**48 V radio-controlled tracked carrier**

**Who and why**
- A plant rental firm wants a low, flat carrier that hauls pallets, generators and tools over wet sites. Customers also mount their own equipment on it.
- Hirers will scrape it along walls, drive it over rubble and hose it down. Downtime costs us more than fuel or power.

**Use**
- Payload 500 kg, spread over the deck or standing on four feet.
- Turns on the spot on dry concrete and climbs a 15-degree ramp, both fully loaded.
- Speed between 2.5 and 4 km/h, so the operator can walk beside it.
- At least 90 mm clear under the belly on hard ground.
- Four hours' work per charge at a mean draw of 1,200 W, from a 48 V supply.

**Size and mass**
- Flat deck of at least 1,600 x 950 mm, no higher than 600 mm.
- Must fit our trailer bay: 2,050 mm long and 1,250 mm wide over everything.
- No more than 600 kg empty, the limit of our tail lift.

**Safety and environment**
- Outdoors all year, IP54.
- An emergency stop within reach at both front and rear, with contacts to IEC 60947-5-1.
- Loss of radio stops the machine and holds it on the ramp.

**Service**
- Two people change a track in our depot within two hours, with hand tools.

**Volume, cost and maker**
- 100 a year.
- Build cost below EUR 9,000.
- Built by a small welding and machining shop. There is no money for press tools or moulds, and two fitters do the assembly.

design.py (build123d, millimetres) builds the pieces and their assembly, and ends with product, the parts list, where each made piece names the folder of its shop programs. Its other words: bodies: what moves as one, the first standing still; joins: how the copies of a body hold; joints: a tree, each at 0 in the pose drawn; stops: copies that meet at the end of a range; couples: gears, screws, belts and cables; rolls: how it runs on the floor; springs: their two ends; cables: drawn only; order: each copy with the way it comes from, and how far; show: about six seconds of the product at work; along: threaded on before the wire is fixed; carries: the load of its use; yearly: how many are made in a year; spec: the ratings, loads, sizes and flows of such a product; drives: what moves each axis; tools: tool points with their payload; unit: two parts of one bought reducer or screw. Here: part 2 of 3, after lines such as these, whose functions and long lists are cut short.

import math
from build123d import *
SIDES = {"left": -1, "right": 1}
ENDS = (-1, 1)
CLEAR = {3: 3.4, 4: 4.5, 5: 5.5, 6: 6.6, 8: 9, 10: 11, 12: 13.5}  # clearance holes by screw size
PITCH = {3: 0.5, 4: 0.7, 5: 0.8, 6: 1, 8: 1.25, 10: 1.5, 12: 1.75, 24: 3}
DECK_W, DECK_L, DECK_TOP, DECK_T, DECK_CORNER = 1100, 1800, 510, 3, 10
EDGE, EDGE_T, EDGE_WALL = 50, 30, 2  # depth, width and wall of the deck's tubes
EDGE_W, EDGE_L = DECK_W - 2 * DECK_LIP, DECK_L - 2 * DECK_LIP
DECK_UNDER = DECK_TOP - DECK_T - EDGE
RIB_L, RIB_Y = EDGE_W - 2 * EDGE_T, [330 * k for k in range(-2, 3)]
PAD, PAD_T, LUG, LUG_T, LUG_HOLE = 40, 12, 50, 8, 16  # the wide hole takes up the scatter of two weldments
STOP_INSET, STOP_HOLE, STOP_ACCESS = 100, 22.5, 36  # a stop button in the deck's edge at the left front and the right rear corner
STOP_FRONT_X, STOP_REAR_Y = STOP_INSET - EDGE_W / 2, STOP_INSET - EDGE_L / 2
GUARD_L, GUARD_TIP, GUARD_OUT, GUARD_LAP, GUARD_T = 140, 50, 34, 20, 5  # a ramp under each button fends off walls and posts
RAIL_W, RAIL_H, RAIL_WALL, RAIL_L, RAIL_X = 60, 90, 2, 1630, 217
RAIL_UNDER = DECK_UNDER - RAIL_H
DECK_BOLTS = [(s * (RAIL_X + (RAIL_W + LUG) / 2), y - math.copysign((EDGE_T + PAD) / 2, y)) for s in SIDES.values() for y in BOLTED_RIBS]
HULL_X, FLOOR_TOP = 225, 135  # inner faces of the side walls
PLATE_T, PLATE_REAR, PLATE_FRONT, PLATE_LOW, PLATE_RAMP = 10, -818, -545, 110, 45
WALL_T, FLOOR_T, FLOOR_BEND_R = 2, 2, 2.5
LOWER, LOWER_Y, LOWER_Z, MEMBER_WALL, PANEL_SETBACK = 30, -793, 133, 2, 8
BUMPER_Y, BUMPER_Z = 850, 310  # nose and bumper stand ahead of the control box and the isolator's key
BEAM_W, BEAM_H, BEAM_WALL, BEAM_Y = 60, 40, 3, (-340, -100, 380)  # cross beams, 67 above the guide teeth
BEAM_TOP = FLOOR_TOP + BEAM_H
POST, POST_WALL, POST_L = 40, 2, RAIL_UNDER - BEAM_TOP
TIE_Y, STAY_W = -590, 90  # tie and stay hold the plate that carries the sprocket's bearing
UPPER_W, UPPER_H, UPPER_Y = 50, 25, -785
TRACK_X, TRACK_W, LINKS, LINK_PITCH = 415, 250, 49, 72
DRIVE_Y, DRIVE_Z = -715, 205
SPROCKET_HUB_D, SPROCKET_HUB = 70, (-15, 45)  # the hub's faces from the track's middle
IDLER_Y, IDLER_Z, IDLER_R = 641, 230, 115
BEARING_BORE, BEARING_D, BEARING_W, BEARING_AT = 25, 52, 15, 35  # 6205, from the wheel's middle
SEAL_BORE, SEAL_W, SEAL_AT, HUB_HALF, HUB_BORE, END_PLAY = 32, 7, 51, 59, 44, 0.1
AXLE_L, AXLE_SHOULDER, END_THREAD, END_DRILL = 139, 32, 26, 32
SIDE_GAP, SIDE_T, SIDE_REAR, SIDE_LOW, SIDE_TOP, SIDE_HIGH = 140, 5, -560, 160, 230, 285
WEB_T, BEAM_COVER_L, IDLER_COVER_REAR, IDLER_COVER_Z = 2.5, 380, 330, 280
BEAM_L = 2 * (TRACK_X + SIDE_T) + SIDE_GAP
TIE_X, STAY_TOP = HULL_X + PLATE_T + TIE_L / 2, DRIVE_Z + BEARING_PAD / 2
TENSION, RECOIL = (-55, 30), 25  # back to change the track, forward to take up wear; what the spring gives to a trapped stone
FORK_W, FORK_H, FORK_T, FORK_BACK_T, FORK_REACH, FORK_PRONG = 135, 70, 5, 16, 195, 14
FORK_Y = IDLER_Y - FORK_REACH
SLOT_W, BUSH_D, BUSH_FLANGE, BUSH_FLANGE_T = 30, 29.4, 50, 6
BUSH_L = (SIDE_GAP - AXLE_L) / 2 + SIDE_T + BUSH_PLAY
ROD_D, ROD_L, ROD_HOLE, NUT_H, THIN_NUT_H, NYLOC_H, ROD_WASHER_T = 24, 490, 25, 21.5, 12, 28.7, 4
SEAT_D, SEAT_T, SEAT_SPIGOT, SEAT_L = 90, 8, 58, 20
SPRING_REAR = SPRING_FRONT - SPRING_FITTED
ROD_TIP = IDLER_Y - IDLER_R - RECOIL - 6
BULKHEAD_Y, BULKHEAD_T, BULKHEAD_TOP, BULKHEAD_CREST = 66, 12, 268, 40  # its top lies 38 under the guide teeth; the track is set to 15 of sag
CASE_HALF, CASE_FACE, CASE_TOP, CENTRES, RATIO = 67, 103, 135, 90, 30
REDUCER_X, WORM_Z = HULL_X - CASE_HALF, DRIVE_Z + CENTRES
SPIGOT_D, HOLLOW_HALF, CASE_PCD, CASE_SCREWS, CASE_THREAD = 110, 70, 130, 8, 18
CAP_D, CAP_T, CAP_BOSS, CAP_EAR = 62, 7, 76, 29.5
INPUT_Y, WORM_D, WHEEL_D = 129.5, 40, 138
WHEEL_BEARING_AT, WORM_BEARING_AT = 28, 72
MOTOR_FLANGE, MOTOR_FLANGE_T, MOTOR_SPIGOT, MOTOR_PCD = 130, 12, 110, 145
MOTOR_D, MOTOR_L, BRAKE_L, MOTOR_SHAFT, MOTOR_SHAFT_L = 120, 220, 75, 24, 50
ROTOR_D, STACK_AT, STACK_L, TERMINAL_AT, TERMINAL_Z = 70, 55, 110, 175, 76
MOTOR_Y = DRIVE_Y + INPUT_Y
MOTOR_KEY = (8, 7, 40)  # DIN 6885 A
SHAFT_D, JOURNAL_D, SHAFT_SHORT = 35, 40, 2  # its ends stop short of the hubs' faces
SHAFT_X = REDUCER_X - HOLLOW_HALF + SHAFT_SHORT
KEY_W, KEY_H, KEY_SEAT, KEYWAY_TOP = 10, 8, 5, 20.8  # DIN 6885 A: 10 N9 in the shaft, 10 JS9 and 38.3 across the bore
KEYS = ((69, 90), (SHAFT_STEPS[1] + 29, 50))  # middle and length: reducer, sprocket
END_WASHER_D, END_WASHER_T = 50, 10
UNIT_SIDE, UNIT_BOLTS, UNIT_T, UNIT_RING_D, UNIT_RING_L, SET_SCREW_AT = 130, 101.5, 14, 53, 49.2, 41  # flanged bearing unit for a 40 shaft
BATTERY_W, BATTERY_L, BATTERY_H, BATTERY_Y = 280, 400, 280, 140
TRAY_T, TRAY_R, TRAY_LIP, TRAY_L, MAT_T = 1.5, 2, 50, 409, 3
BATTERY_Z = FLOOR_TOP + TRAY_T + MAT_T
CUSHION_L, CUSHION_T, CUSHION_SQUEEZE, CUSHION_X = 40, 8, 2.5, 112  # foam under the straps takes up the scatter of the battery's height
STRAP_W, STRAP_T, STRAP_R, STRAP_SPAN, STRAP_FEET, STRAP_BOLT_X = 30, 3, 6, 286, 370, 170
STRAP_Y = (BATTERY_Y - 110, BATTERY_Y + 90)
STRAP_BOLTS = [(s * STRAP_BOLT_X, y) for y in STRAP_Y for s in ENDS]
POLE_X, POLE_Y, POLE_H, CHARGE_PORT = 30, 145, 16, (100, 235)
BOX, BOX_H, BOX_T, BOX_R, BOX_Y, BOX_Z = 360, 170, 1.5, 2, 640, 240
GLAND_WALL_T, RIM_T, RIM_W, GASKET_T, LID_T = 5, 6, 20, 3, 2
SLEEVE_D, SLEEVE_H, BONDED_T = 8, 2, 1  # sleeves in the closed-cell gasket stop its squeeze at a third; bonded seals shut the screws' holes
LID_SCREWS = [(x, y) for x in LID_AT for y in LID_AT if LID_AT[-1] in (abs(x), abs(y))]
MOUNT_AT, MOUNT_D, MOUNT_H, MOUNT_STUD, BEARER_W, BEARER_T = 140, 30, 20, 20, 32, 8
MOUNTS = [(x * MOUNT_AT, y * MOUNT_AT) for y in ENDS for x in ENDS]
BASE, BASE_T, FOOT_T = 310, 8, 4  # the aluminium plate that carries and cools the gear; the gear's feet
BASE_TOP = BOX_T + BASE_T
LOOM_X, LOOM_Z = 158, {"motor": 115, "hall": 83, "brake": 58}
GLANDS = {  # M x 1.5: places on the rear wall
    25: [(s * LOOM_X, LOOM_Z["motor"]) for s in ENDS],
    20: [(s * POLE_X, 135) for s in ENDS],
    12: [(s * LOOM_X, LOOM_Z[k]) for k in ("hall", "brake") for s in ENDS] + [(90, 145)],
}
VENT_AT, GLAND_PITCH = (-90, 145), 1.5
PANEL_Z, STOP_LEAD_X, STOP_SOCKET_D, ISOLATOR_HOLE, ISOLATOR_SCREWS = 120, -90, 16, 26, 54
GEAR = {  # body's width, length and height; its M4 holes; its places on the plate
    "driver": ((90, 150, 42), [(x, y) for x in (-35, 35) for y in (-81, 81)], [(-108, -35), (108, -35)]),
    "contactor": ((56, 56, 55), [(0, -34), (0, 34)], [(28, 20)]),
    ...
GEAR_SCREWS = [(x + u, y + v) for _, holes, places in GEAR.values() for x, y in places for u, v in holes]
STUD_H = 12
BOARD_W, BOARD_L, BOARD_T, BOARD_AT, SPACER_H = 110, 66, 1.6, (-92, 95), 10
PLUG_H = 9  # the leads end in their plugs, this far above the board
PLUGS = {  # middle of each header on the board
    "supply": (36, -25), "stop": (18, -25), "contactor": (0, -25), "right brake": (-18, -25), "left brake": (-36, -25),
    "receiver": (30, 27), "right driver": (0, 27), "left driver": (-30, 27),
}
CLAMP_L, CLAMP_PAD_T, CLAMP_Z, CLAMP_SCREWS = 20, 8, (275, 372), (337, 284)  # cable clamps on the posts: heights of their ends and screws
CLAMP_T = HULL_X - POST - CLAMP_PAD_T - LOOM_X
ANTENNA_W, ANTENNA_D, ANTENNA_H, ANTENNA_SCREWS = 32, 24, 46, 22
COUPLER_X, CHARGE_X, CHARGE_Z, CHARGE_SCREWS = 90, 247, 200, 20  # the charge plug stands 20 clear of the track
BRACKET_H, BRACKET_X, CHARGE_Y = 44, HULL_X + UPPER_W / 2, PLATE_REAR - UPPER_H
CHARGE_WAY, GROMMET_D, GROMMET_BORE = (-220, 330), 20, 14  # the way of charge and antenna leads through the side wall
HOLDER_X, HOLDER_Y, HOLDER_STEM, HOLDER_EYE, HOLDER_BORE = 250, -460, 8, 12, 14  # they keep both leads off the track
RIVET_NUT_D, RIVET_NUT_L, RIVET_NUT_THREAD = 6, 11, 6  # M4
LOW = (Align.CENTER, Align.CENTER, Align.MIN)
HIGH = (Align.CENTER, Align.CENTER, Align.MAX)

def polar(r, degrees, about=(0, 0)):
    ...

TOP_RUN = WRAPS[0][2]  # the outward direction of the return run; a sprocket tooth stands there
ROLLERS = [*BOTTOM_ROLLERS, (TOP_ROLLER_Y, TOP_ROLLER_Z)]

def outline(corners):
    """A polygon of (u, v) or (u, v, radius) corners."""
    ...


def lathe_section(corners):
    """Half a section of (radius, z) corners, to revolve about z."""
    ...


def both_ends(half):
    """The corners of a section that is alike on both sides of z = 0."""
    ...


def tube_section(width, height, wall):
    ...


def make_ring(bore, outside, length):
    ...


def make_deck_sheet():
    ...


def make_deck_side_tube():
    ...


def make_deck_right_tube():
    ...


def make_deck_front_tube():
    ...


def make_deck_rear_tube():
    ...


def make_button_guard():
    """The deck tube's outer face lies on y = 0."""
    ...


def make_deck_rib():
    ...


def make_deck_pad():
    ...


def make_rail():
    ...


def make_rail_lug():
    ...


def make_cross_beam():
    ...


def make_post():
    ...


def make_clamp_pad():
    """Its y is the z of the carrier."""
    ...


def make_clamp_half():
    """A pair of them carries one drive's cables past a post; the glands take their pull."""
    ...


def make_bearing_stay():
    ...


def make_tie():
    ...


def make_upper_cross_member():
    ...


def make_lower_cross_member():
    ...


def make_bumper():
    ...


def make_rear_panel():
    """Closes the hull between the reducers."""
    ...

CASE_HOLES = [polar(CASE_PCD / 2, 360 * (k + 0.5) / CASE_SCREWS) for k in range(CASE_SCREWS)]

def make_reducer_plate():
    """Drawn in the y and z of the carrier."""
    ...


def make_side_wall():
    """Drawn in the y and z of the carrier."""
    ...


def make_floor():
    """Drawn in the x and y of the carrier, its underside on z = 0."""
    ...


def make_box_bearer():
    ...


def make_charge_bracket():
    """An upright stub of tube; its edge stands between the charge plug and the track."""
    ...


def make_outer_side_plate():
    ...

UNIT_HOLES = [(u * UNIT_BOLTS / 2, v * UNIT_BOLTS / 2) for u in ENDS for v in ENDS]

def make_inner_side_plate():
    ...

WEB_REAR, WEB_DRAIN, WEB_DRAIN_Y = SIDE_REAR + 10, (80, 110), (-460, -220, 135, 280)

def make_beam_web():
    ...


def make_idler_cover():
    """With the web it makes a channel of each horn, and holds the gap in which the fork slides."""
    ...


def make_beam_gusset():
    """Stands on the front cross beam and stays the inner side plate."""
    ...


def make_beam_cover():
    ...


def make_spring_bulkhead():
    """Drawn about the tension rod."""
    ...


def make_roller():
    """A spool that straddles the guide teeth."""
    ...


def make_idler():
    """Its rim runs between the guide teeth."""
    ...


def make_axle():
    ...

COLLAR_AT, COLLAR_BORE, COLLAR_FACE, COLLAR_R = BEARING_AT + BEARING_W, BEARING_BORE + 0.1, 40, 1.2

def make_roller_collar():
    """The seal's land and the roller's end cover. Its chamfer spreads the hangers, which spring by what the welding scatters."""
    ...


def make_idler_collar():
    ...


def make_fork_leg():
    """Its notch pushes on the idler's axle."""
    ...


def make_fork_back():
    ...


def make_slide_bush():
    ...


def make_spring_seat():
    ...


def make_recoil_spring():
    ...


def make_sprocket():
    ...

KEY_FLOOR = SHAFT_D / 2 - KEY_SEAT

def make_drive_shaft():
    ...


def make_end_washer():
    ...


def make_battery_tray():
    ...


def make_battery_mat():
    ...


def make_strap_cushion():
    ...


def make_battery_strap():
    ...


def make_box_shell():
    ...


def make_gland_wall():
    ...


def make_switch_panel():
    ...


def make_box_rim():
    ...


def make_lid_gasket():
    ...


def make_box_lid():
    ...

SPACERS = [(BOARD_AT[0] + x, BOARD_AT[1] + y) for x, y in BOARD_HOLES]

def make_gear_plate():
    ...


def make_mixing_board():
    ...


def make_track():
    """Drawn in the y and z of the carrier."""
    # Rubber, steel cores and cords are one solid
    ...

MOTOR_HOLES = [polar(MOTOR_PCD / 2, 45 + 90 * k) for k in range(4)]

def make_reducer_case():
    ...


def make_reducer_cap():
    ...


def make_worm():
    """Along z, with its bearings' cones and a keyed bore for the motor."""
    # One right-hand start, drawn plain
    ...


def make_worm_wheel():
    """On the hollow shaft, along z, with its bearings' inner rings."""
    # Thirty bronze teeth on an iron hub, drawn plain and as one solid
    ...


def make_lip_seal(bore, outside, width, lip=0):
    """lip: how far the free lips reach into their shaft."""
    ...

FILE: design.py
# ---------------------------------------------------------------- Bought: motor, along z from its flange face

def make_motor_housing():
    with BuildPart() as housing:
        with BuildSketch():
            RectangleRounded(MOTOR_FLANGE, MOTOR_FLANGE, 12)
        extrude(amount=MOTOR_FLANGE_T)
        Cylinder(MOTOR_SPIGOT / 2, 4, align=HIGH)
        Cylinder(MOTOR_D / 2, MOTOR_L, align=LOW)
        with Locations((0, -TERMINAL_Z + 6, TERMINAL_AT)):
            Box(50, 40, 60, align=HIGH)  # terminal box with the power socket
        revolve(lathe_section([(0, -4), (14, -4), (14, 4), (26, 4), (26, 19), (54, 19), (54, MOTOR_L - 19), (26, MOTOR_L - 19),
                               (26, MOTOR_L - 4), (14, MOTOR_L - 4), (14, MOTOR_L), (0, MOTOR_L)]), mode=Mode.SUBTRACT)
        with Locations(*MOTOR_HOLES):
            Hole(CLEAR[8] / 2)
    return housing.part


def make_motor_stator():
    """The laminated stack with its end windings."""
    bore = ROTOR_D / 2 + 0.7
    with BuildPart() as stator:
        revolve(lathe_section(both_ends([(bore, STACK_L / 2), (bore + 3, STACK_L / 2), (bore + 3, STACK_L / 2 + 18, 4),
                                         (50, STACK_L / 2 + 18, 4), (50, STACK_L / 2), (54, STACK_L / 2)])))
    return stator.part


MOTOR_KEY_AT, MOTOR_KEY_FLOOR = -MOTOR_SHAFT_L / 2 - 4, MOTOR_SHAFT / 2 - 4


def make_motor_rotor():
    """Shaft, magnets, the bearings' inner rings and the brake's friction disc."""
    tip, rear = -MOTOR_SHAFT_L - 4, MOTOR_L
    with BuildPart() as rotor:
        revolve(lathe_section([(0, tip), (MOTOR_SHAFT / 2 - 1, tip), (MOTOR_SHAFT / 2, tip + 1), (MOTOR_SHAFT / 2, 4.5), (17, 4.5),
                               (17, STACK_AT), (ROTOR_D / 2, STACK_AT), (ROTOR_D / 2, STACK_AT + STACK_L), (17, STACK_AT + STACK_L),
                               (17, rear - 4.5), (10, rear - 4.5), (10, rear + 1), (42, rear + 1), (42, rear + 9), (10, rear + 9),
                               (10, rear + 30), (0, rear + 30)]))
        with BuildSketch(Plane.YZ.offset(MOTOR_KEY_FLOOR)), Locations((0, MOTOR_KEY_AT)):
            SlotOverall(MOTOR_KEY[2], MOTOR_KEY[0], rotation=90)
        extrude(amount=MOTOR_KEY[1], mode=Mode.SUBTRACT)
    return rotor.part


def make_motor_brake():
    """Armature, springs and coil, on a ring round the disc."""
    with BuildPart() as brake:
        revolve(lathe_section([(45, 0), (52, 0), (52, 50), (14, 50), (14, 9.3), (45, 9.3)]))
    return brake.part


SOCKET_Z = {"hall": BOX_Z + LOOM_Z["hall"] - WORM_Z, "brake": BOX_Z + LOOM_Z["brake"] - WORM_Z}
SOCKET_L = 14


def make_brake_cover():
    with BuildPart() as cover:
        revolve(lathe_section([(MOTOR_D / 2, 0), (MOTOR_D / 2, BRAKE_L, 8), (0, BRAKE_L), (0, BRAKE_L - 3),
                               (MOTOR_D / 2 - 3, BRAKE_L - 3, 5), (MOTOR_D / 2 - 3, 0)]))
        with Locations(*[(0, -z, BRAKE_L) for z in SOCKET_Z.values()]):
            Cylinder(8, SOCKET_L, align=LOW)  # keyed M12 sockets
    return cover.part


def make_unit_housing():
    with BuildPart() as housing:
        with BuildSketch():
            RectangleRounded(UNIT_SIDE, UNIT_SIDE, 14)
        extrude(amount=UNIT_T)
        Cone(52, 47, 38.5, align=LOW)
        Hole(UNIT_RING_D / 2 + 0.1)
        with Locations(*UNIT_HOLES):
            Hole(7)
    return housing.part


def make_unit_ring():
    with BuildPart() as ring:
        Cylinder(UNIT_RING_D / 2, UNIT_RING_L, align=LOW)
        Hole(JOURNAL_D / 2)
        with Locations(Plane((UNIT_RING_D / 2, 0, SET_SCREW_AT), z_dir=(1, 0, 0))):
            Hole(4, UNIT_RING_D / 2)  # M8
    return ring.part


def make_key(width, height, length):
    with BuildPart() as key:
        with BuildSketch():
            SlotOverall(length, width)
        extrude(amount=height)
    return key.part


# ---------------------------------------------------------------- Bought: electrics and fittings

def make_battery():
    with BuildPart() as battery:
        Box(BATTERY_W, BATTERY_L, BATTERY_H, align=LOW)
        fillet(battery.edges(), 6)
        with Locations(*[(s * POLE_X, POLE_Y, BATTERY_H) for s in ENDS]):
            Cylinder(11, POLE_H + 8, align=LOW)  # M8 poles under their boots
        with Locations(Plane((CHARGE_PORT[0], -BATTERY_L / 2, CHARGE_PORT[1]), z_dir=(0, -1, 0))):
            Cylinder(13, SOCKET_L, align=LOW)
    return battery.part


TERMINALS = {  # on top of each unit in the box: place and diameter of its studs and sockets
    "driver": {"phases": (0, -35, 26), "minus": (-22, 0, 13), "plus": (22, 25, 13), "hall": (0, -63, 12), "command": (0, 60, 12)},
    "contactor": {"in": (0, 17, 14), "out": (0, -17, 14), "coil": (-18, 0, 8)},
    "fuse": {"in": (0, -33, 16), "out": (0, 33, 16)},
    "minus": {"stud": (0, 0, 16)},
    "converter": {"plus": (0, -18, 8), "minus": (18, -18, 8), "out": (-18, 0, 10)},
    "receiver": {"servo": (0, 12, 9), "antenna": (0, -12, 7)},
    "control fuse": {"in": (0, 10, 8), "out": (0, -10, 8)},
}


def make_gear(kind):
    """A unit in the control box: its body, feet and terminals."""
    (width, length, height), holes, _ = GEAR[kind]
    with BuildPart() as unit:
        with BuildSketch():
            RectangleRounded(max(width, 2 * max(x for x, _ in holes) + 12), max(length, 2 * max(y for _, y in holes) + 12), 4)
        extrude(amount=FOOT_T)
        with BuildSketch():
            RectangleRounded(width, length, 5)
        extrude(amount=height)
        for x, y, d in TERMINALS[kind].values():
            with Locations((x, y, height)):
                Cylinder(d / 2, STUD_H, align=LOW)
        with Locations(*holes):
            Hole(CLEAR[4] / 2)
    return unit.part


STOP_DEPTH, STOP_THREAD, ISOLATOR_DEPTH, ISOLATOR_STUD = 18, 10, 52, 15


def make_stop_button():
    with BuildPart() as button:
        revolve(lathe_section([(0, -STOP_DEPTH), (10, -STOP_DEPTH), (10, -STOP_THREAD), (11, -STOP_THREAD), (11, 0), (15, 0), (15, 12), (9, 12), (9, 18),
                               (20, 18), (20, 30, 7), (0, 32)]))
    return button.part


def make_button_nut():
    with BuildPart() as nut:
        with BuildSketch():
            RegularPolygon(13.5, 6, major_radius=False)
        extrude(amount=4)
        Hole(11)
    return nut.part


def make_access_plug():
    r, half = STOP_ACCESS / 2, EDGE_WALL / 2
    with BuildPart() as plug:
        revolve(lathe_section([(0, half + 2), (r + 2, half + 2), (r + 2, half), (r, half), (r, -half), (r + 1, -half), (r - 1, -half - 2),
                               (r - 3, -half - 2), (r - 3, half), (0, half)]))
    return plug.part


def make_stop_socket():
    with BuildPart() as socket:
        Cylinder(STOP_SOCKET_D / 2, 8, align=HIGH)
        with BuildSketch():
            RegularPolygon(9.5, 6, major_radius=False)
        extrude(amount=4)
        Cylinder(7, SOCKET_L, align=LOW)
    return socket.part


def make_isolator():
    with BuildPart() as isolator:
        with BuildSketch():
            SlotOverall(ISOLATOR_SCREWS + 16, 44)
        extrude(amount=-10)
        Cylinder(24, ISOLATOR_DEPTH - STUD_H, align=HIGH)
        with GridLocations(2 * ISOLATOR_STUD, 0, 2, 1):
            Cylinder(7, ISOLATOR_DEPTH, align=HIGH)
        Cylinder(12.5, 18, align=LOW)
        Box(23, 7, 42, align=LOW)  # the key
        with GridLocations(ISOLATOR_SCREWS, 0, 2, 1):
            Hole(2.5, 11)
    return isolator.part


CABLE_D = {25: 15, 20: 12, 12: 6}  # what each gland grips
GLAND_SIZES = {25: (30, 33), 20: (24, 28), 12: (15, 22)}  # across flats, height


def make_gland(thread):
    flats, height = GLAND_SIZES[thread]
    with BuildPart() as gland:
        Cylinder(thread / 2, 8, align=HIGH)
        with BuildSketch():
            RegularPolygon(flats / 2, 6, major_radius=False)
        extrude(amount=3.5)
        revolve(lathe_section([(0, 0), (thread / 2, 0), (thread / 2, 6), (flats / 2, 6), (flats / 2, height, 3.5), (0, height)]))
        Hole(CABLE_D[thread] / 2)
    return gland.part


def make_vent():
    with BuildPart() as vent:
        Cylinder(6, 8, align=HIGH)
        with BuildSketch():
            RegularPolygon(8.5, 6, major_radius=False)
        extrude(amount=7)
    return vent.part


def make_rubber_mount():
    with BuildPart() as mount:
        Cylinder(MOUNT_D / 2, MOUNT_H, align=LOW)
        with Locations((0, 0, MOUNT_H / 2)):
            Cylinder(4, MOUNT_H + 2 * MOUNT_STUD)
    return mount.part


def make_board_spacer():
    with BuildPart() as spacer:
        with BuildSketch():
            RegularPolygon(2.75, 6, major_radius=False)
        extrude(amount=SPACER_H)
        Cylinder(1.5, 6, align=HIGH)
        with Locations((0, 0, SPACER_H)):
            Hole(1.5, 7)
    return spacer.part


def make_cable_holder():
    r, grip = HOLDER_STEM / 2, WEB_T + 0.1
    with BuildPart() as holder:
        revolve(lathe_section([(0, -11), (r - 1.5, -11), (r + 0.5, -grip), (r - 0.1, -grip), (r - 0.1, 0), (8, 0), (8, 4), (0, 4)]))
        Box(3, 2 * HOLDER_STEM, 11, align=HIGH, mode=Mode.SUBTRACT)  # the slit lets the barbs through
        with Locations(Plane((0, 0, HOLDER_EYE), z_dir=(1, 0, 0))):
            Cylinder(HOLDER_BORE / 2 + 2, 6)
            Hole(HOLDER_BORE / 2)
    return holder.part


def make_rivet_nut():
    with BuildPart() as nut:
        Cylinder(RIVET_NUT_D / 2, RIVET_NUT_L, align=HIGH)  # without the bulge that setting raises behind the wall
        CounterBoreHole(2, 2.2, RIVET_NUT_L - RIVET_NUT_THREAD)
    return nut.part


def make_grommet():
    """Its tapered lip, at -z, goes through the wall."""
    r, half = GROMMET_D / 2, WALL_T / 2
    with BuildPart() as grommet:
        revolve(lathe_section([(GROMMET_BORE / 2, half + 2), (r + 2, half + 2), (r + 2, half), (r, half), (r, -half), (r + 1, -half),
                               (r - 1, -half - 2), (GROMMET_BORE / 2, -half - 2)]))
    return grommet.part


def make_tube_plug(width, height, wall):
    with BuildPart() as plug:
        with BuildSketch():
            RectangleRounded(width, height, 2 * wall)
        extrude(amount=4)
        extrude(tube_section(width - 2 * wall, height - 2 * wall, wall / 2), -20)  # without the ribs that grip the tube
    return plug.part


def make_rail_plug():
    return make_tube_plug(RAIL_W, RAIL_H, RAIL_WALL)


def make_beam_plug():
    return make_tube_plug(BEAM_W, BEAM_H, BEAM_WALL)  # covers the sawn end and keeps mud out


def make_antenna():
    """Its back lies on z = 0, y is up."""
    with BuildPart() as antenna:
        with BuildSketch():
            RectangleRounded(ANTENNA_W, ANTENNA_H, 9)
        extrude(amount=ANTENNA_D)
        fillet(antenna.edges().group_by(Axis.Z)[-1], 4)
        with Locations((0, 0, ANTENNA_D)), GridLocations(0, ANTENNA_SCREWS, 1, 2):
            CounterBoreHole(CLEAR[4] / 2, 4.5, ANTENNA_D - FOOT_T)
    return antenna.part


def make_antenna_stub():
    with BuildPart() as stub:
        revolve(lathe_section([(0, 0), (4, 0), (4, 20, 3), (0, 20)]))
    return stub.part


COUPLER_D, COUPLER_H = 30, 34


def make_coupler():
    with BuildPart() as coupler:
        revolve(lathe_section([(0, 0), (COUPLER_D / 2, 0), (COUPLER_D / 2, COUPLER_H, 9), (0, COUPLER_H)]))
    return coupler.part


CLIP_EYE = (24, 8, 7)


def make_lead_clip():
    with BuildPart() as clip:
        with BuildSketch():
            add(outline([(-9, -11, 6), (40, -11, 5), (30, 24, 6), (2, 24, 6), (-9, 9, 6)]))
        extrude(amount=FOOT_T)
        with Locations(Plane(CLIP_EYE, z_dir=(1, 0, 0))):
            Cylinder(6, 18)
            Hole(2.5)
        Hole(CLEAR[6] / 2)
    return clip.part


CHARGE_T, CHARGE_TOP = 16, 24


def make_charge_plug():
    """Two poles that hang down from one cable entry; its back lies on z = 0, y is up."""
    with BuildPart() as plug:
        extrude(outline([(-23, -34, 4), (-7, -34, 4), (-7, -8, 4), (7, -8, 4), (7, -34, 4), (23, -34, 4), (23, 9, 8),
                         (7, 12), (7, CHARGE_TOP), (-7, CHARGE_TOP), (-7, 12), (-23, 9, 8)]), CHARGE_T)
        with GridLocations(CHARGE_SCREWS, 0, 2, 1):
            Hole(CLEAR[4] / 2)
    return plug.part


# ---------------------------------------------------------------- Bought: fasteners

HEX = {8: (13, 5.3), 10: (16, 6.4), 12: (18, 7.5), 24: (36, 15)}  # across flats, head height
HEADS = {"cap": {4: (7, 4, 3), 5: (8.5, 5, 4), 8: (13, 8, 6)},  # diameter, height, key
         "button": {3: (5.7, 1.65, 2), 4: (7.6, 2.2, 2.5), 5: (9.5, 2.75, 3), 6: (10.5, 3.3, 4), 8: (14, 4.4, 5)}}
WASHER_T = 2.5


def make_hexagon(d, height):
    flats = HEX[d][0]
    with BuildPart(mode=Mode.PRIVATE) as hexagon:
        with BuildSketch():
            RegularPolygon(flats / 2, 6, major_radius=False)
        extrude(amount=height)
        revolve(lathe_section([(0, 0), (flats * 0.6, 0), (flats * 0.6, height - flats * 0.06), (flats / 2, height), (0, height)]), mode=Mode.INTERSECT)
    return hexagon.part


def make_hex_bolt(d, length):
    head = make_hexagon(d, HEX[d][1])
    with BuildPart() as bolt:
        add(head)
        Cylinder(d / 2, length, align=HIGH)
    return bolt.part


def make_screw(kind, d, length):
    across, height, key = HEADS[kind][d]
    with BuildPart() as screw:
        revolve(lathe_section([(0, -length), (d / 2, -length), (d / 2, 0), (across / 2, 0),
                               (across / 2, height, height * (0.1 if kind == "cap" else 0.85)), (0, height)]))
        with BuildSketch(Plane.XY.offset(height)):
            RegularPolygon(key / 2, 6, major_radius=False)
        extrude(amount=-height * 0.55, mode=Mode.SUBTRACT)
    return screw.part


def make_set_screw(d, length):
    with BuildPart() as screw:
        Cylinder(d / 2, length, align=HIGH)
        with BuildSketch():
            RegularPolygon(d / 4, 6, major_radius=False)
        extrude(amount=-length / 2, mode=Mode.SUBTRACT)
    return screw.part


def make_nut(d, height):
    body = make_hexagon(d, height)
    with BuildPart() as nut:
        add(body)
        Hole(d / 2)
    return nut.part


def make_rod():
    with BuildPart() as rod:
        Cylinder(ROD_D / 2, ROD_L, align=HIGH)
    return rod.part


# ---------------------------------------------------------------- Places

X, Y, Z = Vector(1, 0, 0), Vector(0, 1, 0), Vector(0, 0, 1)


def at(x, y, z, along=Z, across=None):
    """Puts a piece's origin at a point, its z along a direction and its x across."""
    return Location(Plane((x, y, z), across or (Y if along.X else X), along))


def in_box(x, y, z, along=Z, across=None):
    return at(x, BOX_Y + y, BOX_Z + z, along, across)


def upright(x, thickness):
    """A plate drawn in the y and z of the carrier, its middle at x."""
    return at(x - thickness / 2, 0, 0, X)


S = list(SIDES.values())
ROLLER_PLACES = [(s * TRACK_X, y, z) for s in S for y, z in ROLLERS]
IDLER_PLACES = [(s * TRACK_X, IDLER_Y, IDLER_Z) for s in S]
WHEEL_PLACES = ROLLER_PLACES + IDLER_PLACES


def wheel_ends(places, offset):
    """Both ends of each wheel, looking outward, so far from its middle."""
    return [at(x + end * offset, y, z, X * end) for x, y, z in places for end in ENDS]


def on_drive(s, x):
    """On a drive shaft's axis, looking outward, keyed toward a sprocket tooth."""
    return at(s * x, DRIVE_Y, DRIVE_Z, X * s, Vector(0, *polar(1, TOP_RUN)))


def on_worm(s, y, along=Y):
    return at(s * REDUCER_X, DRIVE_Y + y, WORM_Z, along)


def on_rod(s, y, along=Y):
    return at(s * TRACK_X, y, IDLER_Z, along)


def key_seat(floor, middle):
    return Location(Plane((floor, 0, middle), Z, X))


EDGE_Z = DECK_UNDER + EDGE / 2
UNIT_X = TRACK_X - SIDE_GAP / 2
BOX_REAR, BOX_FRONT = -BOX / 2, BOX / 2
LID_Z, MOUNT_Z = BOX_H + RIM_T + SLEEVE_H, -BONDED_T - MOUNT_H
ANTENNA_Y = -EDGE_L / 2
CLIP_AT = Vector(REDUCER_X + CAP_EAR, DRIVE_Y - CASE_FACE, WORM_Z - CAP_EAR)
COUPLER_AT = Vector(COUPLER_X, UPPER_Y - UPPER_W / 2 + COUPLER_D / 2, RAIL_UNDER)
CLAMPS = [(s, y) for s in S for y in BEAM_Y[1:]]
STOPS = [(Vector(STOP_FRONT_X, EDGE_L / 2, EDGE_Z), Y), (Vector(EDGE_W / 2, STOP_REAR_Y, EDGE_Z), X)]
STOP_LEAD_WAY = Vector(STOP_LEAD_X, EDGE_L / 2 - EDGE_T + EDGE_WALL / 2, EDGE_Z)
HOLDERS = [(Vector(HOLDER_X, DRIVE_Y, STAY_TOP), Z), (Vector(HULL_X + WALL_T, HOLDER_Y, CHARGE_WAY[1]), X)]

if __name__ == "__main__":
    guard, rib, pad, rail, lug = make_button_guard(), make_deck_rib(), make_deck_pad(), make_rail(), make_rail_lug()
    beam, post, tie, bearer = make_cross_beam(), make_post(), make_tie(), make_box_bearer()
    reducer_plate, side_wall, inner_plate, outer_plate = make_reducer_plate(), make_side_wall(), make_inner_side_plate(), make_outer_side_plate()
    web, beam_cover, idler_cover, gusset, bulkhead = make_beam_web(), make_beam_cover(), make_idler_cover(), make_beam_gusset(), make_spring_bulkhead()
    roller, idler, axle, roller_collar, idler_collar = make_roller(), make_idler(), make_axle(), make_roller_collar(), make_idler_collar()
    inner_ring, outer_ring = make_ring(BEARING_BORE, 33.6, BEARING_W), make_ring(34.2, BEARING_D, BEARING_W)  # balls and cage count with the outer ring
    wheel_seal = make_lip_seal(SEAL_BORE, BEARING_D, SEAL_W)
    fork_leg, fork_back, m24_nyloc, m24_washer = make_fork_leg(), make_fork_back(), make_nut(ROD_D, NYLOC_H), make_ring(ROD_HOLE, 44, ROD_WASHER_T)
    slide_bush, seat, spring, rod = make_slide_bush(), make_spring_seat(), make_recoil_spring(), make_rod()
    track, sprocket, shaft, end_washer = make_track(), make_sprocket(), make_drive_shaft(), make_end_washer()
    case, cap, worm, worm_wheel = make_reducer_case(), make_reducer_cap(), make_worm(), make_worm_wheel()
    worm_bearing, wheel_bearing = make_ring(46.1, CAP_D, 18), make_ring(72.1, 95, 18)
    output_seal, input_seal = make_lip_seal(60, 85, 10, 1.4), make_lip_seal(40, CAP_D, 8, 1.2)
    housing, stator, rotor, motor_bearing = make_motor_housing(), make_motor_stator(), make_motor_rotor(), make_ring(34.1, 52, 15)
    hall_ring, brake, brake_cover = make_ring(40, 108, 3), make_motor_brake(), make_brake_cover()
    unit_housing, unit_ring, set_screw = make_unit_housing(), make_unit_ring(), make_set_screw(8, 8)
    reducer_key, sprocket_key, motor_key = make_key(KEY_W, KEY_H, KEYS[0][1]), make_key(KEY_W, KEY_H, KEYS[1][1]), make_key(*MOTOR_KEY)
    strap, driver, mount, spacer, clamp = make_battery_strap(), make_gear("driver"), make_rubber_mount(), make_board_spacer(), make_clamp_half()
    clamp_pad, stay, cushion, beam_plug = make_clamp_pad(), make_bearing_stay(), make_strap_cushion(), make_beam_plug()
    glands, rail_plug, holder = {thread: make_gland(thread) for thread in GLANDS}, make_rail_plug(), make_cable_holder()
    stop_button, button_nut, access_plug, grommet = make_stop_button(), make_button_nut(), make_access_plug(), make_grommet()
    m12x25, m12x30, m12x40, m10x25 = make_hex_bolt(12, 25), make_hex_bolt(12, 30), make_hex_bolt(12, 40), make_hex_bolt(10, 25)
    washer, m5_bonded, m8_bonded = make_ring(13, 24, WASHER_T), make_ring(5.7, 10, BONDED_T), make_ring(8.7, 14, BONDED_T)
    sleeve, rivet_nut, m8_plain_nut, m4x16 = make_ring(5.3, SLEEVE_D, SLEEVE_H), make_rivet_nut(), make_nut(8, 6.8), make_screw("cap", 4, 16)
    m12_nut, m8_nut, m24_nut, m24_thin_nut = make_nut(12, 14.4), make_nut(8, 9.2), make_nut(ROD_D, NUT_H), make_nut(ROD_D, THIN_NUT_H)
    m8x25, m5x45, m4x10, m4x30 = make_screw("cap", 8, 25), make_screw("cap", 5, 45), make_screw("cap", 4, 10), make_screw("cap", 4, 30)
    m8x20, m5x12, m3x6 = make_screw("button", 8, 20), make_screw("button", 5, 12), make_screw("button", 3, 6)

    assembly = Compound(children=[
        at(0, 0, FLOOR_TOP - FLOOR_T) * make_floor(),  # Floor-1
        *[at(0, y, FLOOR_TOP + BEAM_H / 2, X) * beam for y in BEAM_Y],  # Cross beam
        *[upright(s * (HULL_X + PLATE_T / 2), PLATE_T) * reducer_plate for s in S],  # Reducer plate
        *[upright(s * (HULL_X + WALL_T / 2), WALL_T) * side_wall for s in S],  # Side wall
        *[at(s * (HULL_X - POST / 2), y, BEAM_TOP, Z, X * s) * post for s, y in CLAMPS],  # Post
        *[at(s * (HULL_X - POST), y, 0, X * -s, Y * -s) * clamp_pad for s, y in CLAMPS],  # Clamp pad
        *[at(s * RAIL_X, 0, RAIL_UNDER + RAIL_H / 2, Y) * rail for s in S],  # Rail
        *[at(x, y, DECK_UNDER - LUG_T, Z, X * math.copysign(1, x)) * lug for x, y in DECK_BOLTS],  # Rail lug
        at(0, UPPER_Y, RAIL_UNDER - UPPER_H / 2, X) * make_upper_cross_member(),  # Upper cross member-1
        at(0, LOWER_Y, LOWER_Z, X) * make_lower_cross_member(),  # Lower cross member-1
        at(0, LOWER_Y - LOWER / 2 + PANEL_SETBACK + WALL_T, LOWER_Z + LOWER / 2, -Y) * make_rear_panel(),  # Rear panel-1
        at(0, BUMPER_Y, BUMPER_Z, X) * make_bumper(),  # Bumper-1
        *[in_box(0, end * MOUNT_AT, MOUNT_Z - BEARER_T) * bearer for end in ENDS],  # Box bearer
        at(0, BATTERY_Y, FLOOR_TOP) * make_battery_tray(),  # Battery tray-1
        at(BRACKET_X, CHARGE_Y + UPPER_H / 2, CHARGE_Z) * make_charge_bracket(),  # Charge bracket-1
        *[at(s * TIE_X, TIE_Y, DRIVE_Z, X) * tie for s in S],  # Tie
        *[upright(s * (UNIT_X - SIDE_T / 2), SIDE_T) * inner_plate for s in S],  # Inner side plate
        *[upright(s * (UNIT_X + SIDE_GAP + SIDE_T / 2), SIDE_T) * outer_plate for s in S],  # Outer side plate
        *[at(s * TIE_X, DRIVE_Y, STAY_TOP - WEB_T, Z, X * s) * stay for s in S],  # Bearing stay
        *[at(s * TRACK_X, 0, BEAM_TOP) * web for s in S],  # Beam web
        *[at(s * TRACK_X, WEB_REAR + BEAM_COVER_L / 2, SIDE_TOP - WEB_T) * beam_cover for s in S],  # Beam cover
        *[at(s * TRACK_X, 0, IDLER_COVER_Z) * idler_cover for s in S],  # Idler cover
        *[at(s * (UNIT_X - SIDE_T), BEAM_Y[-1] - s * SIDE_T / 2, BEAM_TOP, Y * s, X * -s) * gusset for s in S],  # Beam gusset
        *[on_rod(s, BULKHEAD_Y, -Y) * bulkhead for s in S],  # Spring bulkhead
        *[at(s * RAIL_X, end * RAIL_L / 2, RAIL_UNDER + RAIL_H / 2, Y * end) * rail_plug for s in S for end in ENDS],  # Rail plug
        *[at(s * BEAM_L / 2, y, FLOOR_TOP + BEAM_H / 2, X * s) * beam_plug for s in S for y in BEAM_Y],  # Beam plug

        at(0, 0, DECK_TOP - DECK_T) * make_deck_sheet(),  # Deck sheet-1
        at((EDGE_T - EDGE_W) / 2, 0, EDGE_Z, Y, X) * make_deck_side_tube(),  # Deck side tube-1
        at((EDGE_W - EDGE_T) / 2, 0, EDGE_Z, Y, -X) * make_deck_right_tube(),  # Deck right tube-1
        at(0, (EDGE_L - EDGE_T) / 2, EDGE_Z, X, -Y) * make_deck_front_tube(),  # Deck front tube-1
        at(0, (EDGE_T - EDGE_L) / 2, EDGE_Z, X, Y) * make_deck_rear_tube(),  # Deck rear tube-1
        *[at(0, y, EDGE_Z, X) * rib for y in RIB_Y],  # Deck rib
        *[at(x, y, DECK_UNDER) * pad for x, y in DECK_BOLTS],  # Deck pad
        *[at(place.X, place.Y, DECK_UNDER - GUARD_T, Z, way.cross(Z)) * guard for place, way in STOPS],  # Button guard
        *[at(x, y, DECK_UNDER - LUG_T, -Z) * washer for x, y in DECK_BOLTS],  # Deck washer
        *[at(x, y, DECK_UNDER - LUG_T - WASHER_T, -Z) * m12x25 for x, y in DECK_BOLTS],  # Deck bolt with thread lock

        *[at(*place, X) * roller for place in ROLLER_PLACES],  # Roller
        *[at(*place, X) * idler for place in IDLER_PLACES],  # Idler
        *[at(*place, X) * axle for place in WHEEL_PLACES],  # Axle
        *[place * inner_ring for place in wheel_ends(WHEEL_PLACES, BEARING_AT)],  # Bearing inner ring
        *[place * outer_ring for place in wheel_ends(WHEEL_PLACES, BEARING_AT)],  # Bearing outer ring
        *[place * wheel_seal for place in wheel_ends(WHEEL_PLACES, SEAL_AT)],  # Wheel seal
        *[place * roller_collar for place in wheel_ends(ROLLER_PLACES, COLLAR_AT)],  # Roller collar
        *[place * idler_collar for place in wheel_ends(IDLER_PLACES, COLLAR_AT)],  # Idler collar
        *[place * washer for place in wheel_ends(ROLLER_PLACES, SIDE_GAP / 2 + SIDE_T)],  # Axle washer
        *[place * m12x30 for place in wheel_ends(ROLLER_PLACES, SIDE_GAP / 2 + SIDE_T + WASHER_T)],  # Axle bolt with thread lock
        *[place * slide_bush for place in wheel_ends(IDLER_PLACES, AXLE_L / 2)],  # Slide bush
        *[place * m12x30 for place in wheel_ends(IDLER_PLACES, AXLE_L / 2 + BUSH_L + BUSH_FLANGE_T)],  # Axle bolt with thread lock
        *[on_rod(s, FORK_Y) * fork_back for s in S],  # Fork back
        *[at(s * TRACK_X + end * (FORK_W - FORK_T) / 2 - FORK_T / 2, FORK_Y, IDLER_Z, X) * fork_leg for s in S for end in ENDS],  # Fork leg
        *[on_rod(s, ROD_TIP) * rod for s in S],  # Tension rod
        *[on_rod(s, FORK_Y + FORK_BACK_T) * m24_nyloc for s in S],  # Stop nut
        *[on_rod(s, FORK_Y - SEAT_L - RECOIL, -Y) * m24_nyloc for s in S],  # Recoil nut
        *[on_rod(s, SPRING_REAR - SEAT_T, -Y) * m24_nyloc for s in S],  # Spring nut
        *[on_rod(s, BULKHEAD_Y) * m24_washer for s in S],  # Tension washer
        *[on_rod(s, BULKHEAD_Y + ROD_WASHER_T) * m24_nut for s in S],  # Tension nut
        *[on_rod(s, BULKHEAD_Y - BULKHEAD_T, -Y) * m24_thin_nut for s in S],  # Lock nut
        *[place * seat for s in S for place in (on_rod(s, SPRING_REAR - SEAT_T), on_rod(s, FORK_Y, -Y))],  # Spring seat
        *[on_rod(s, SPRING_REAR) * spring for s in S],  # Recoil spring
        *[Pos(s * TRACK_X, 0, 0) * track for s in S],  # Track

        *[at(s * REDUCER_X, DRIVE_Y, DRIVE_Z) * case for s in S],  # Reducer case
        *[on_worm(s, -CASE_FACE + 1) * cap for s in S],  # Reducer cap
        *[on_worm(s, 0) * worm for s in S],  # Worm
        *[on_worm(s, end * WORM_BEARING_AT, Y * end) * worm_bearing for s in S for end in ENDS],  # Worm bearing
        *[on_worm(s, WORM_BEARING_AT + 30) * input_seal for s in S],  # Input seal
        *[on_drive(s, REDUCER_X) * worm_wheel for s in S],  # Worm wheel
        *[place * wheel_bearing for place in wheel_ends([(s * REDUCER_X, DRIVE_Y, DRIVE_Z) for s in S], WHEEL_BEARING_AT)],  # Worm wheel bearing
        *[place * output_seal for place in wheel_ends([(s * REDUCER_X, DRIVE_Y, DRIVE_Z) for s in S], HOLLOW_HALF - 12)],  # Output seal
        *[at(s * (HULL_X + PLATE_T), DRIVE_Y + y, DRIVE_Z + z, X * s) * m10x25 for s in S for y, z in CASE_HOLES],  # Reducer bolt with thread lock

        *[on_worm(s, INPUT_Y) * housing for s in S],  # Motor housing
        *[on_worm(s, INPUT_Y + STACK_AT + STACK_L / 2) * stator for s in S],  # Motor stator
        *[on_worm(s, INPUT_Y) * rotor for s in S],  # Motor rotor
        *[on_worm(s, INPUT_Y + z) * motor_bearing for s in S for z in (4, MOTOR_L - 19)],  # Motor bearing
        *[on_worm(s, INPUT_Y + MOTOR_L - 28) * hall_ring for s in S],  # Hall encoder
        *[on_worm(s, INPUT_Y + MOTOR_L) * brake for s in S],  # Motor brake
        *[on_worm(s, INPUT_Y + MOTOR_L) * brake_cover for s in S],  # Brake cover
        *[on_worm(s, INPUT_Y) * key_seat(MOTOR_KEY_FLOOR, MOTOR_KEY_AT) * motor_key for s in S],  # Motor key
        *[on_worm(s, INPUT_Y + MOTOR_FLANGE_T) * Pos(*hole) * m8x25 for s in S for hole in MOTOR_HOLES],  # Motor screw with thread lock
        *[on_drive(s, SHAFT_X) * shaft for s in S],  # Drive shaft
        *[on_drive(s, SHAFT_X) * key_seat(KEY_FLOOR, KEYS[0][0]) * reducer_key for s in S],  # Reducer key
        *[on_drive(s, SHAFT_X) * key_seat(KEY_FLOOR, KEYS[1][0]) * sprocket_key for s in S],  # Sprocket key
        *[on_drive(s, TRACK_X) * sprocket for s in S],  # Sprocket
        *[on_drive(s, x) * end_washer for s in S for x in (SHAFT_X - SHAFT_SHORT - END_WASHER_T, TRACK_X + SPROCKET_HUB[1])],  # End washer
        *[place * m12x30 for s in S for place in (at(s * (SHAFT_X - SHAFT_SHORT - END_WASHER_T), DRIVE_Y, DRIVE_Z, X * -s),
                                                  on_drive(s, TRACK_X + SPROCKET_HUB[1] + END_WASHER_T))],  # Shaft bolt with thread lock
        *[at(s * UNIT_X, DRIVE_Y, DRIVE_Z, X * s) * unit_housing for s in S],  # Flange bearing housing
        *[on_drive(s, UNIT_X + 5) * unit_ring for s in S],  # Flange bearing ring
        *[on_drive(s, UNIT_X + 5) * at(JOURNAL_D / 2 + 8, 0, SET_SCREW_AT, X) * set_screw for s in S],  # Bearing set screw
        *[at(s * (UNIT_X + UNIT_T), DRIVE_Y + y, DRIVE_Z + z, X * s) * m12x40 for s in S for y, z in UNIT_HOLES],  # Bearing bolt
        *[at(s * (UNIT_X - SIDE_T), DRIVE_Y + y, DRIVE_Z + z, X * -s) * washer for s in S for y, z in UNIT_HOLES],  # Bearing washer
        *[at(s * (UNIT_X - SIDE_T - WASHER_T), DRIVE_Y + y, DRIVE_Z + z, X * -s) * m12_nut for s in S for y, z in UNIT_HOLES],  # Bearing nut

        at(0, BATTERY_Y, FLOOR_TOP + TRAY_T) * make_battery_mat(),  # Battery mat-1
        at(0, BATTERY_Y, BATTERY_Z) * make_battery(),  # Battery-1
        *[at(0, y, FLOOR_TOP) * strap for y in STRAP_Y],  # Battery strap
        *[at(s * CUSHION_X, y, BATTERY_Z + BATTERY_H) * cushion for y in STRAP_Y for s in ENDS],  # Strap cushion
        *[at(x, y, FLOOR_TOP - FLOOR_T, -Z) * m8x20 for x, y in STRAP_BOLTS],  # Strap screw
        *[at(x, y, FLOOR_TOP + STRAP_T) * m8_nut for x, y in STRAP_BOLTS],  # Strap nut
        *[in_box(x, y, MOUNT_Z) * mount for x, y in MOUNTS],  # Box mount
        *[in_box(x, y, -BONDED_T) * m8_bonded for x, y in MOUNTS],  # Mount sealing washer
        in_box(0, 0, 0) * make_box_shell(),  # Box shell-1
        in_box(0, BOX_REAR + GLAND_WALL_T, 0, -Y) * make_gland_wall(),  # Gland wall-1
        in_box(0, BOX_FRONT, 0, -Y) * make_switch_panel(),  # Switch panel-1
        in_box(0, 0, BOX_H) * make_box_rim(),  # Box rim-1
        in_box(0, 0, BOX_H + RIM_T) * make_lid_gasket(),  # Lid gasket-1
        in_box(0, 0, LID_Z) * make_box_lid(),  # Box lid-1
        *[in_box(x, y, BOX_H + RIM_T) * sleeve for x, y in LID_SCREWS],  # Lid sleeve
        *[in_box(x, y, LID_Z + LID_T) * m5_bonded for x, y in LID_SCREWS],  # Lid sealing washer
        *[in_box(x, y, LID_Z + LID_T + BONDED_T) * m5x12 for x, y in LID_SCREWS],  # Lid screw with nylon patch
        in_box(0, 0, BOX_T) * make_gear_plate(),  # Gear plate-1
        *[in_box(x, y, BASE_TOP) * m8_plain_nut for x, y in MOUNTS],  # Mount nut with thread lock
        *[in_box(x, y, BASE_TOP) * driver for x, y in GEAR["driver"][2]],  # Motor driver
        in_box(*GEAR["contactor"][2][0], BASE_TOP) * make_gear("contactor"),  # Contactor-1
        in_box(*GEAR["fuse"][2][0], BASE_TOP) * make_gear("fuse"),  # Main fuse-1
        in_box(*GEAR["minus"][2][0], BASE_TOP) * make_gear("minus"),  # Minus terminal-1
        in_box(*GEAR["converter"][2][0], BASE_TOP) * make_gear("converter"),  # Converter-1
        in_box(*GEAR["receiver"][2][0], BASE_TOP) * make_gear("receiver"),  # Radio receiver-1
        in_box(*GEAR["control fuse"][2][0], BASE_TOP) * make_gear("control fuse"),  # Control fuse-1
        *[in_box(x, y, BASE_TOP + FOOT_T) * m4x10 for x, y in GEAR_SCREWS],  # Gear screw with nylon patch
        *[in_box(x, y, BASE_TOP) * spacer for x, y in SPACERS],  # Board spacer
        in_box(*BOARD_AT, BASE_TOP + SPACER_H) * make_mixing_board(),  # Mixing board-1
        *[in_box(x, y, BASE_TOP + SPACER_H + BOARD_T) * m3x6 for x, y in SPACERS],  # Board screw with thread lock
        *[at(*place, way) * stop_button for place, way in STOPS],  # Emergency stop button
        *[at(*(place - way * EDGE_WALL), -way) * button_nut for place, way in STOPS],  # Button nut
        *[at(*(place - way * (EDGE_T - EDGE_WALL / 2)), -way) * access_plug for place, way in STOPS],  # Access plug
        in_box(STOP_LEAD_X, BOX_FRONT, PANEL_Z, Y) * make_stop_socket(),  # Stop socket-1
        in_box(0, BOX_FRONT - GLAND_WALL_T, PANEL_Z, Y) * make_isolator(),  # Isolator-1
        *[in_box(end * ISOLATOR_SCREWS / 2, BOX_FRONT, PANEL_Z, Y) * m5x12 for end in ENDS],  # Isolator screw with nylon patch
        *[in_box(x, BOX_REAR, z, -Y) * glands[25] for x, z in GLANDS[25]],  # Motor gland
        *[in_box(x, BOX_REAR, z, -Y) * glands[20] for x, z in GLANDS[20]],  # Battery gland
        *[in_box(x, BOX_REAR, z, -Y) * glands[12] for x, z in GLANDS[12]],  # Signal gland
        in_box(VENT_AT[0], BOX_REAR, VENT_AT[1], -Y) * make_vent(),  # Breather vent-1
        *[at(s * LOOM_X, y + way * CLAMP_L / 2, 0, Y * -way, X * way) * clamp for s, y in CLAMPS for way in (s, -s)],  # Clamp half
        *[at(s * (LOOM_X - CLAMP_T), y, z, X * -s) * m5x45 for s, y in CLAMPS for z in CLAMP_SCREWS],  # Clamp screw with nylon patch
        *[place * grommet for place in (at(HULL_X + WALL_T / 2, *CHARGE_WAY, X), at(*STOP_LEAD_WAY, -Y))],  # Grommet
        *[at(*place, way, Y) * holder for place, way in HOLDERS],  # Cable holder

        at(0, ANTENNA_Y, EDGE_Z, -Y) * make_antenna(),  # Antenna base-1
        at(0, ANTENNA_Y - 17, EDGE_Z + ANTENNA_H / 2) * make_antenna_stub(),  # Antenna stub-1
        *[at(0, ANTENNA_Y - FOOT_T, EDGE_Z + end * ANTENNA_SCREWS / 2, -Y) * m4x16 for end in ENDS],  # Antenna screw with nylon patch
        *[at(0, ANTENNA_Y, EDGE_Z + end * ANTENNA_SCREWS / 2, -Y) * rivet_nut for end in ENDS],  # Rivet nut
        *[at(CHARGE_X + end * CHARGE_SCREWS / 2, CHARGE_Y, CHARGE_Z, -Y) * rivet_nut for end in ENDS],  # Rivet nut
        at(*COUPLER_AT) * make_coupler(),  # Antenna coupler-1
        at(*CLIP_AT, -Y) * make_lead_clip(),  # Lead clip-1
        at(*(CLIP_AT - Y * FOOT_T), -Y) * make_screw("button", 6, 16),  # Clip screw with nylon patch-1
        at(CHARGE_X, CHARGE_Y, CHARGE_Z, -Y) * make_charge_plug(),  # Charge plug-1
        *[at(CHARGE_X + end * CHARGE_SCREWS / 2, CHARGE_Y - CHARGE_T, CHARGE_Z, -Y) * m4x30 for end in ENDS],  # Plug screw with nylon patch
    ])


# ---------------------------------------------------------------- Cables

def terminal(kind, name, copy=0):
    (_, _, height), _, places = GEAR[kind]
    x, y, _ = TERMINALS[kind][name]
    return Vector(places[copy][0] + x, BOX_Y + places[copy][1] + y, BOX_Z + BASE_TOP + height + STUD_H)


def header(name):
    return Vector(BOARD_AT[0] + PLUGS[name][0], BOX_Y + BOARD_AT[1] + PLUGS[name][1], BOX_Z + BASE_TOP + SPACER_H + BOARD_T + PLUG_H)


def box_point(x, y, z):
    return Vector(x, BOX_Y + y, BOX_Z + z)


def through_gland(x, z):
    """From the outside in."""
    return [(box_point(x, BOX_REAR - 36, z), Y), (box_point(x, BOX_REAR + 10, z), Y)]


def cable(d, colour, *stops):
    return {"d": d, "finish": colour + " rubber", "through": [["frame", list(Vector(p)), list(Vector(way).normalized())] for p, way in stops]}


def jumper(d, colour, start, end, height):
    """Up from one terminal, across at a height in the box, and down to the other."""
    middle = (start + end) / 2
    return cable(d, colour, (start, Z), (Vector(middle.X, middle.Y, BOX_Z + height), (end.X - start.X, end.Y - start.Y, 0)), (end, -Z))


def along_hull(s, z):
    """Forward through both cable clamps and the gland."""
    return [(Vector(s * LOOM_X, BEAM_Y[1] - CLAMP_L, BOX_Z + z), Y), (Vector(s * LOOM_X, BEAM_Y[2] + CLAMP_L, BOX_Z + z), Y), *through_gland(s * LOOM_X, z)]


def drive_cables(side, k):
    s, socket_y = SIDES[side], MOTOR_Y + MOTOR_L + BRAKE_L + SOCKET_L
    return [
        cable(CABLE_D[25], "orange", (Vector(s * REDUCER_X, MOTOR_Y + TERMINAL_AT, WORM_Z + TERMINAL_Z), Y),
              (Vector(s * REDUCER_X, socket_y, WORM_Z + TERMINAL_Z), Y), *along_hull(s, LOOM_Z["motor"]), (terminal("driver", "phases", k), -Z)),
        cable(CABLE_D[12], "grey", (Vector(s * REDUCER_X, socket_y, BOX_Z + LOOM_Z["hall"]), Y), *along_hull(s, LOOM_Z["hall"]),
              (box_point(s * 130, -122, 90), (-s * 0.8, 0.6, 0)), (terminal("driver", "hall", k), -Z)),
        cable(CABLE_D[12], "black", (Vector(s * REDUCER_X, socket_y, BOX_Z + LOOM_Z["brake"]), Y), *along_hull(s, LOOM_Z["brake"]),
              (box_point(s * 165, -100, 60), Y), (box_point(s * 165, 10, 62), Y),
              *([(box_point(100, 55, 100), -X), (box_point(-60, 62, 100), -X)] if s > 0 else []), (header(side + " brake"), -Z)),
        jumper(9, "red", terminal("contactor", "out"), terminal("driver", "plus", k), 108),
        jumper(9, "black", terminal("minus", "stud"), terminal("driver", "minus", k), 96),
        jumper(5, "grey", header(side + " driver"), terminal("driver", "command", k), 88),
    ]


POLES = [Vector(s * POLE_X, BATTERY_Y + POLE_Y + 11, BATTERY_Z + BATTERY_H + POLE_H) for s in ENDS]
ISOLATOR_STUDS = [box_point(s * ISOLATOR_STUD, BOX_FRONT - GLAND_WALL_T - ISOLATOR_DEPTH, PANEL_Z) for s in ENDS]
CLIP_WAY = CLIP_AT + Vector(CLIP_EYE[0], -CLIP_EYE[2], CLIP_EYE[1])
OUTSIDE_X = HULL_X + PLATE_T + HOLDER_EYE


def along_wall(rise):
    """Forward through both holders, and in through the grommet."""
    y, z = CHARGE_WAY
    return [*[(place + way * HOLDER_EYE + Z * rise, Y) for place, way in HOLDERS], (Vector(OUTSIDE_X + 8, y - 40, z + rise), Y), (Vector(HULL_X, y, z + rise), -X)]


def stop_leads():
    """From the rear button through the deck's tubes to the front one, and on to the box; the socket parts there when the deck comes off."""
    (front, _), (rear, _) = STOPS
    x, y, socket = (EDGE_W - EDGE_T) / 2, (EDGE_L - EDGE_T) / 2, box_point(STOP_LEAD_X, BOX_FRONT + SOCKET_L, PANEL_Z)
    return [
        cable(5, "yellow", (Vector(x, rear.Y + 10, EDGE_Z), Y), (Vector(x, y - 20, EDGE_Z), Y), (Vector(x - 20, y, EDGE_Z), -X),
              (Vector(STOP_LEAD_X, y, EDGE_Z + 7), -X), (Vector(front.X + 8, y, EDGE_Z + 6), -X)),
        cable(5, "yellow", (Vector(front.X + 10, y, EDGE_Z), X), (Vector(STOP_LEAD_X - 16, y + 2, EDGE_Z), X), (STOP_LEAD_WAY - Y * 2, -Y),
              (STOP_LEAD_WAY + Vector(0, -17, -16), -Z), (socket + Vector(0, 24, 24), -Z), (socket, -Y)),
        cable(5, "yellow", (box_point(STOP_LEAD_X, BOX_FRONT - 8, PANEL_Z), -Y), (header("stop"), -Z)),
    ]


# Rails: 48 V (51.2 V, 100 Ah battery with its own protection, 200 A peak) -> 130 A fuse -> isolator -> contactor -> both drivers, 35 and 16 mm2;
#        isolator -> 100 mm of 4 mm2 -> 7.5 A fuse -> converter, 1.5 mm2; 12 V, 10 A from it -> mixing board; 5 V, 0.1 A on the board -> controller and receiver.
# Motors: each from its driver (50 A, 100 A peak) by an orange 3 x 10 mm2 cable. Hall encoders: to their drivers by a grey shielded cable.
# Brakes (12 V, 2 A) and the contactor's coil (12 V, 1 A): from the board's three switches, by black cables; 24 V clamps let them fall fast.
# The board's supply, stop loop, contactor and brakes each have a latching plug of their own series, so none fits another's header.
# Stop buttons: both in series with the 12 V feed of coil and brakes, so either opens the contactor and lets both brakes fall.
# Drivers: speed, direction and enable from the board; ready and speed pulses back to it, so a trip or a stall of either drive lets both brakes fall.
# Receiver: throttle, steering and the transmitter's stop switch to the board, coax to the antenna.
# Charge plug: 15 A, to the battery's own protected charge port.
# The leads of brakes, coil, stop buttons, board supply and charge plug have two cores each; cores, lugs and plugs are drawn as one round cable
CABLES = [
    *[lead for k, side in enumerate(SIDES) for lead in drive_cables(side, k)],
    cable(CABLE_D[20], "red", (POLES[0], Y), (POLES[0] + Y * 30, Y), *through_gland(*GLANDS[20][0]), (terminal("fuse", "in"), -Z)),
    cable(CABLE_D[20], "black", (POLES[1], Y), (POLES[1] + Y * 30, Y), *through_gland(*GLANDS[20][1]), (terminal("minus", "stud"), -Z)),
    cable(CABLE_D[20], "red", (terminal("fuse", "out"), Z), (box_point(-POLE_X, 30, 135), Y), (ISOLATOR_STUDS[0], Y)),
    cable(CABLE_D[20], "red", (ISOLATOR_STUDS[1], -Y), (terminal("contactor", "in"), -Z)),
    cable(5, "red", (ISOLATOR_STUDS[1], (1, -1, -1)), (terminal("control fuse", "in"), -Z)),
    jumper(3, "red", terminal("control fuse", "out"), terminal("converter", "plus"), 84),
    jumper(3, "black", terminal("minus", "stud"), terminal("converter", "minus"), 140),
    jumper(5, "black", terminal("converter", "out"), header("supply"), 78),
    jumper(4, "black", terminal("contactor", "coil"), header("contactor"), 98),
    *stop_leads(),
    jumper(5, "grey", terminal("receiver", "servo"), header("receiver"), 66),
    cable(5, "white", (Vector(0, ANTENNA_Y - ANTENNA_D / 2, EDGE_Z - ANTENNA_H / 2), -Z), (Vector(45, -860, 425), (1, 1, -0.2)),
          (COUPLER_AT + Z * COUPLER_H, -Z)),
    cable(5, "white", (COUPLER_AT + Vector(0, -COUPLER_D / 2, 12), -Y), (Vector(100, -832, 345), (0.3, 0, -1)), (Vector(118, -832, 280), (0.4, 0, -1)),
          (Vector(REDUCER_X, -834, 252), X), (CLIP_WAY - X * 10, X), (CLIP_WAY + X * 10, X), (Vector(OUTSIDE_X - 4, -800, 290), (0.2, 1, 0.4)),
          *along_wall(4), (Vector(190, CHARGE_WAY[0] + 5, 345), (-1, 0.4, 1)), (Vector(120, -110, 438), Y),
          (Vector(90, 335, 438), Y), *through_gland(*GLANDS[12][-1]), (box_point(70, 20, 150), (-0.3, 1, 0)), (terminal("receiver", "antenna"), -Z)),
    cable(7, "black", (Vector(CHARGE_X, CHARGE_Y - CHARGE_T / 2, CHARGE_Z + CHARGE_TOP), Z), (Vector(252, -790, 285), (0, 1, 0.3)),
          *along_wall(-2.5), (Vector(LOOM_X, CHARGE_WAY[0], 338), -X),
          (Vector(CHARGE_PORT[0], BATTERY_Y - BATTERY_L / 2 - SOCKET_L, BATTERY_Z + CHARGE_PORT[1]), Y)),
]


# ---------------------------------------------------------------- Product

def copies(name, *numbers):
    """copies("Rail", 2) names both rails; copies("Rail", 3, 4) the third to the fourth."""
    first, last = numbers if len(numbers) == 2 else (1, numbers[0])
    return [f"{name}-{n}" for n in range(first, last + 1)]


def share(name, k, each=1):
    """The copies that belong to side or wheel number k."""
    return copies(name, k * each + 1, (k + 1) * each)


def made(name, material, finish, threads=(), **more):
    return {name: {"folder": name.lower().replace(" ", "_"), "material": material, "finish": finish,
                   **({"threads": list(threads)} if threads else {}), **more}}


def bought(name, article, finish=None, material=None, grams=None, threads=()):
    words = {"bought": article, "finish": finish, "material": material, "grams": grams, "threads": list(threads)}
    return {name: {word: value for word, value in words.items() if value}}


def thread(d, start, way, length, male=False, pitch=None):
    return {"male": male, "d": d, "pitch": pitch or PITCH[d], "from": list(Vector(start)), "to": list(Vector(start) + Vector(way) * length)}


def put(names, way, travel, **more):
    return {"put": [names] if isinstance(names, str) else names, "from": list(way), "travel": travel, **more}


def group(name, steps):
    return {"group": name, "steps": steps}


STEEL, STRONG, BLACK, ZINC, STAINLESS = "mild steel S235", "structural steel S355", "gloss black paint", "zinc steel", "stainless steel"
REDUCER = "worm gearbox (reducer) size 090, 30:1, 35 hollow shaft, oil filled"
MOTOR = "brushless motor 48 V 2 kW 2000 rpm 9.5 N m, with Hall encoder and 12 V spring-applied brake 12 N m"
FLANGE_UNIT = "square flanged ball bearing unit for a 40 shaft, sealed"
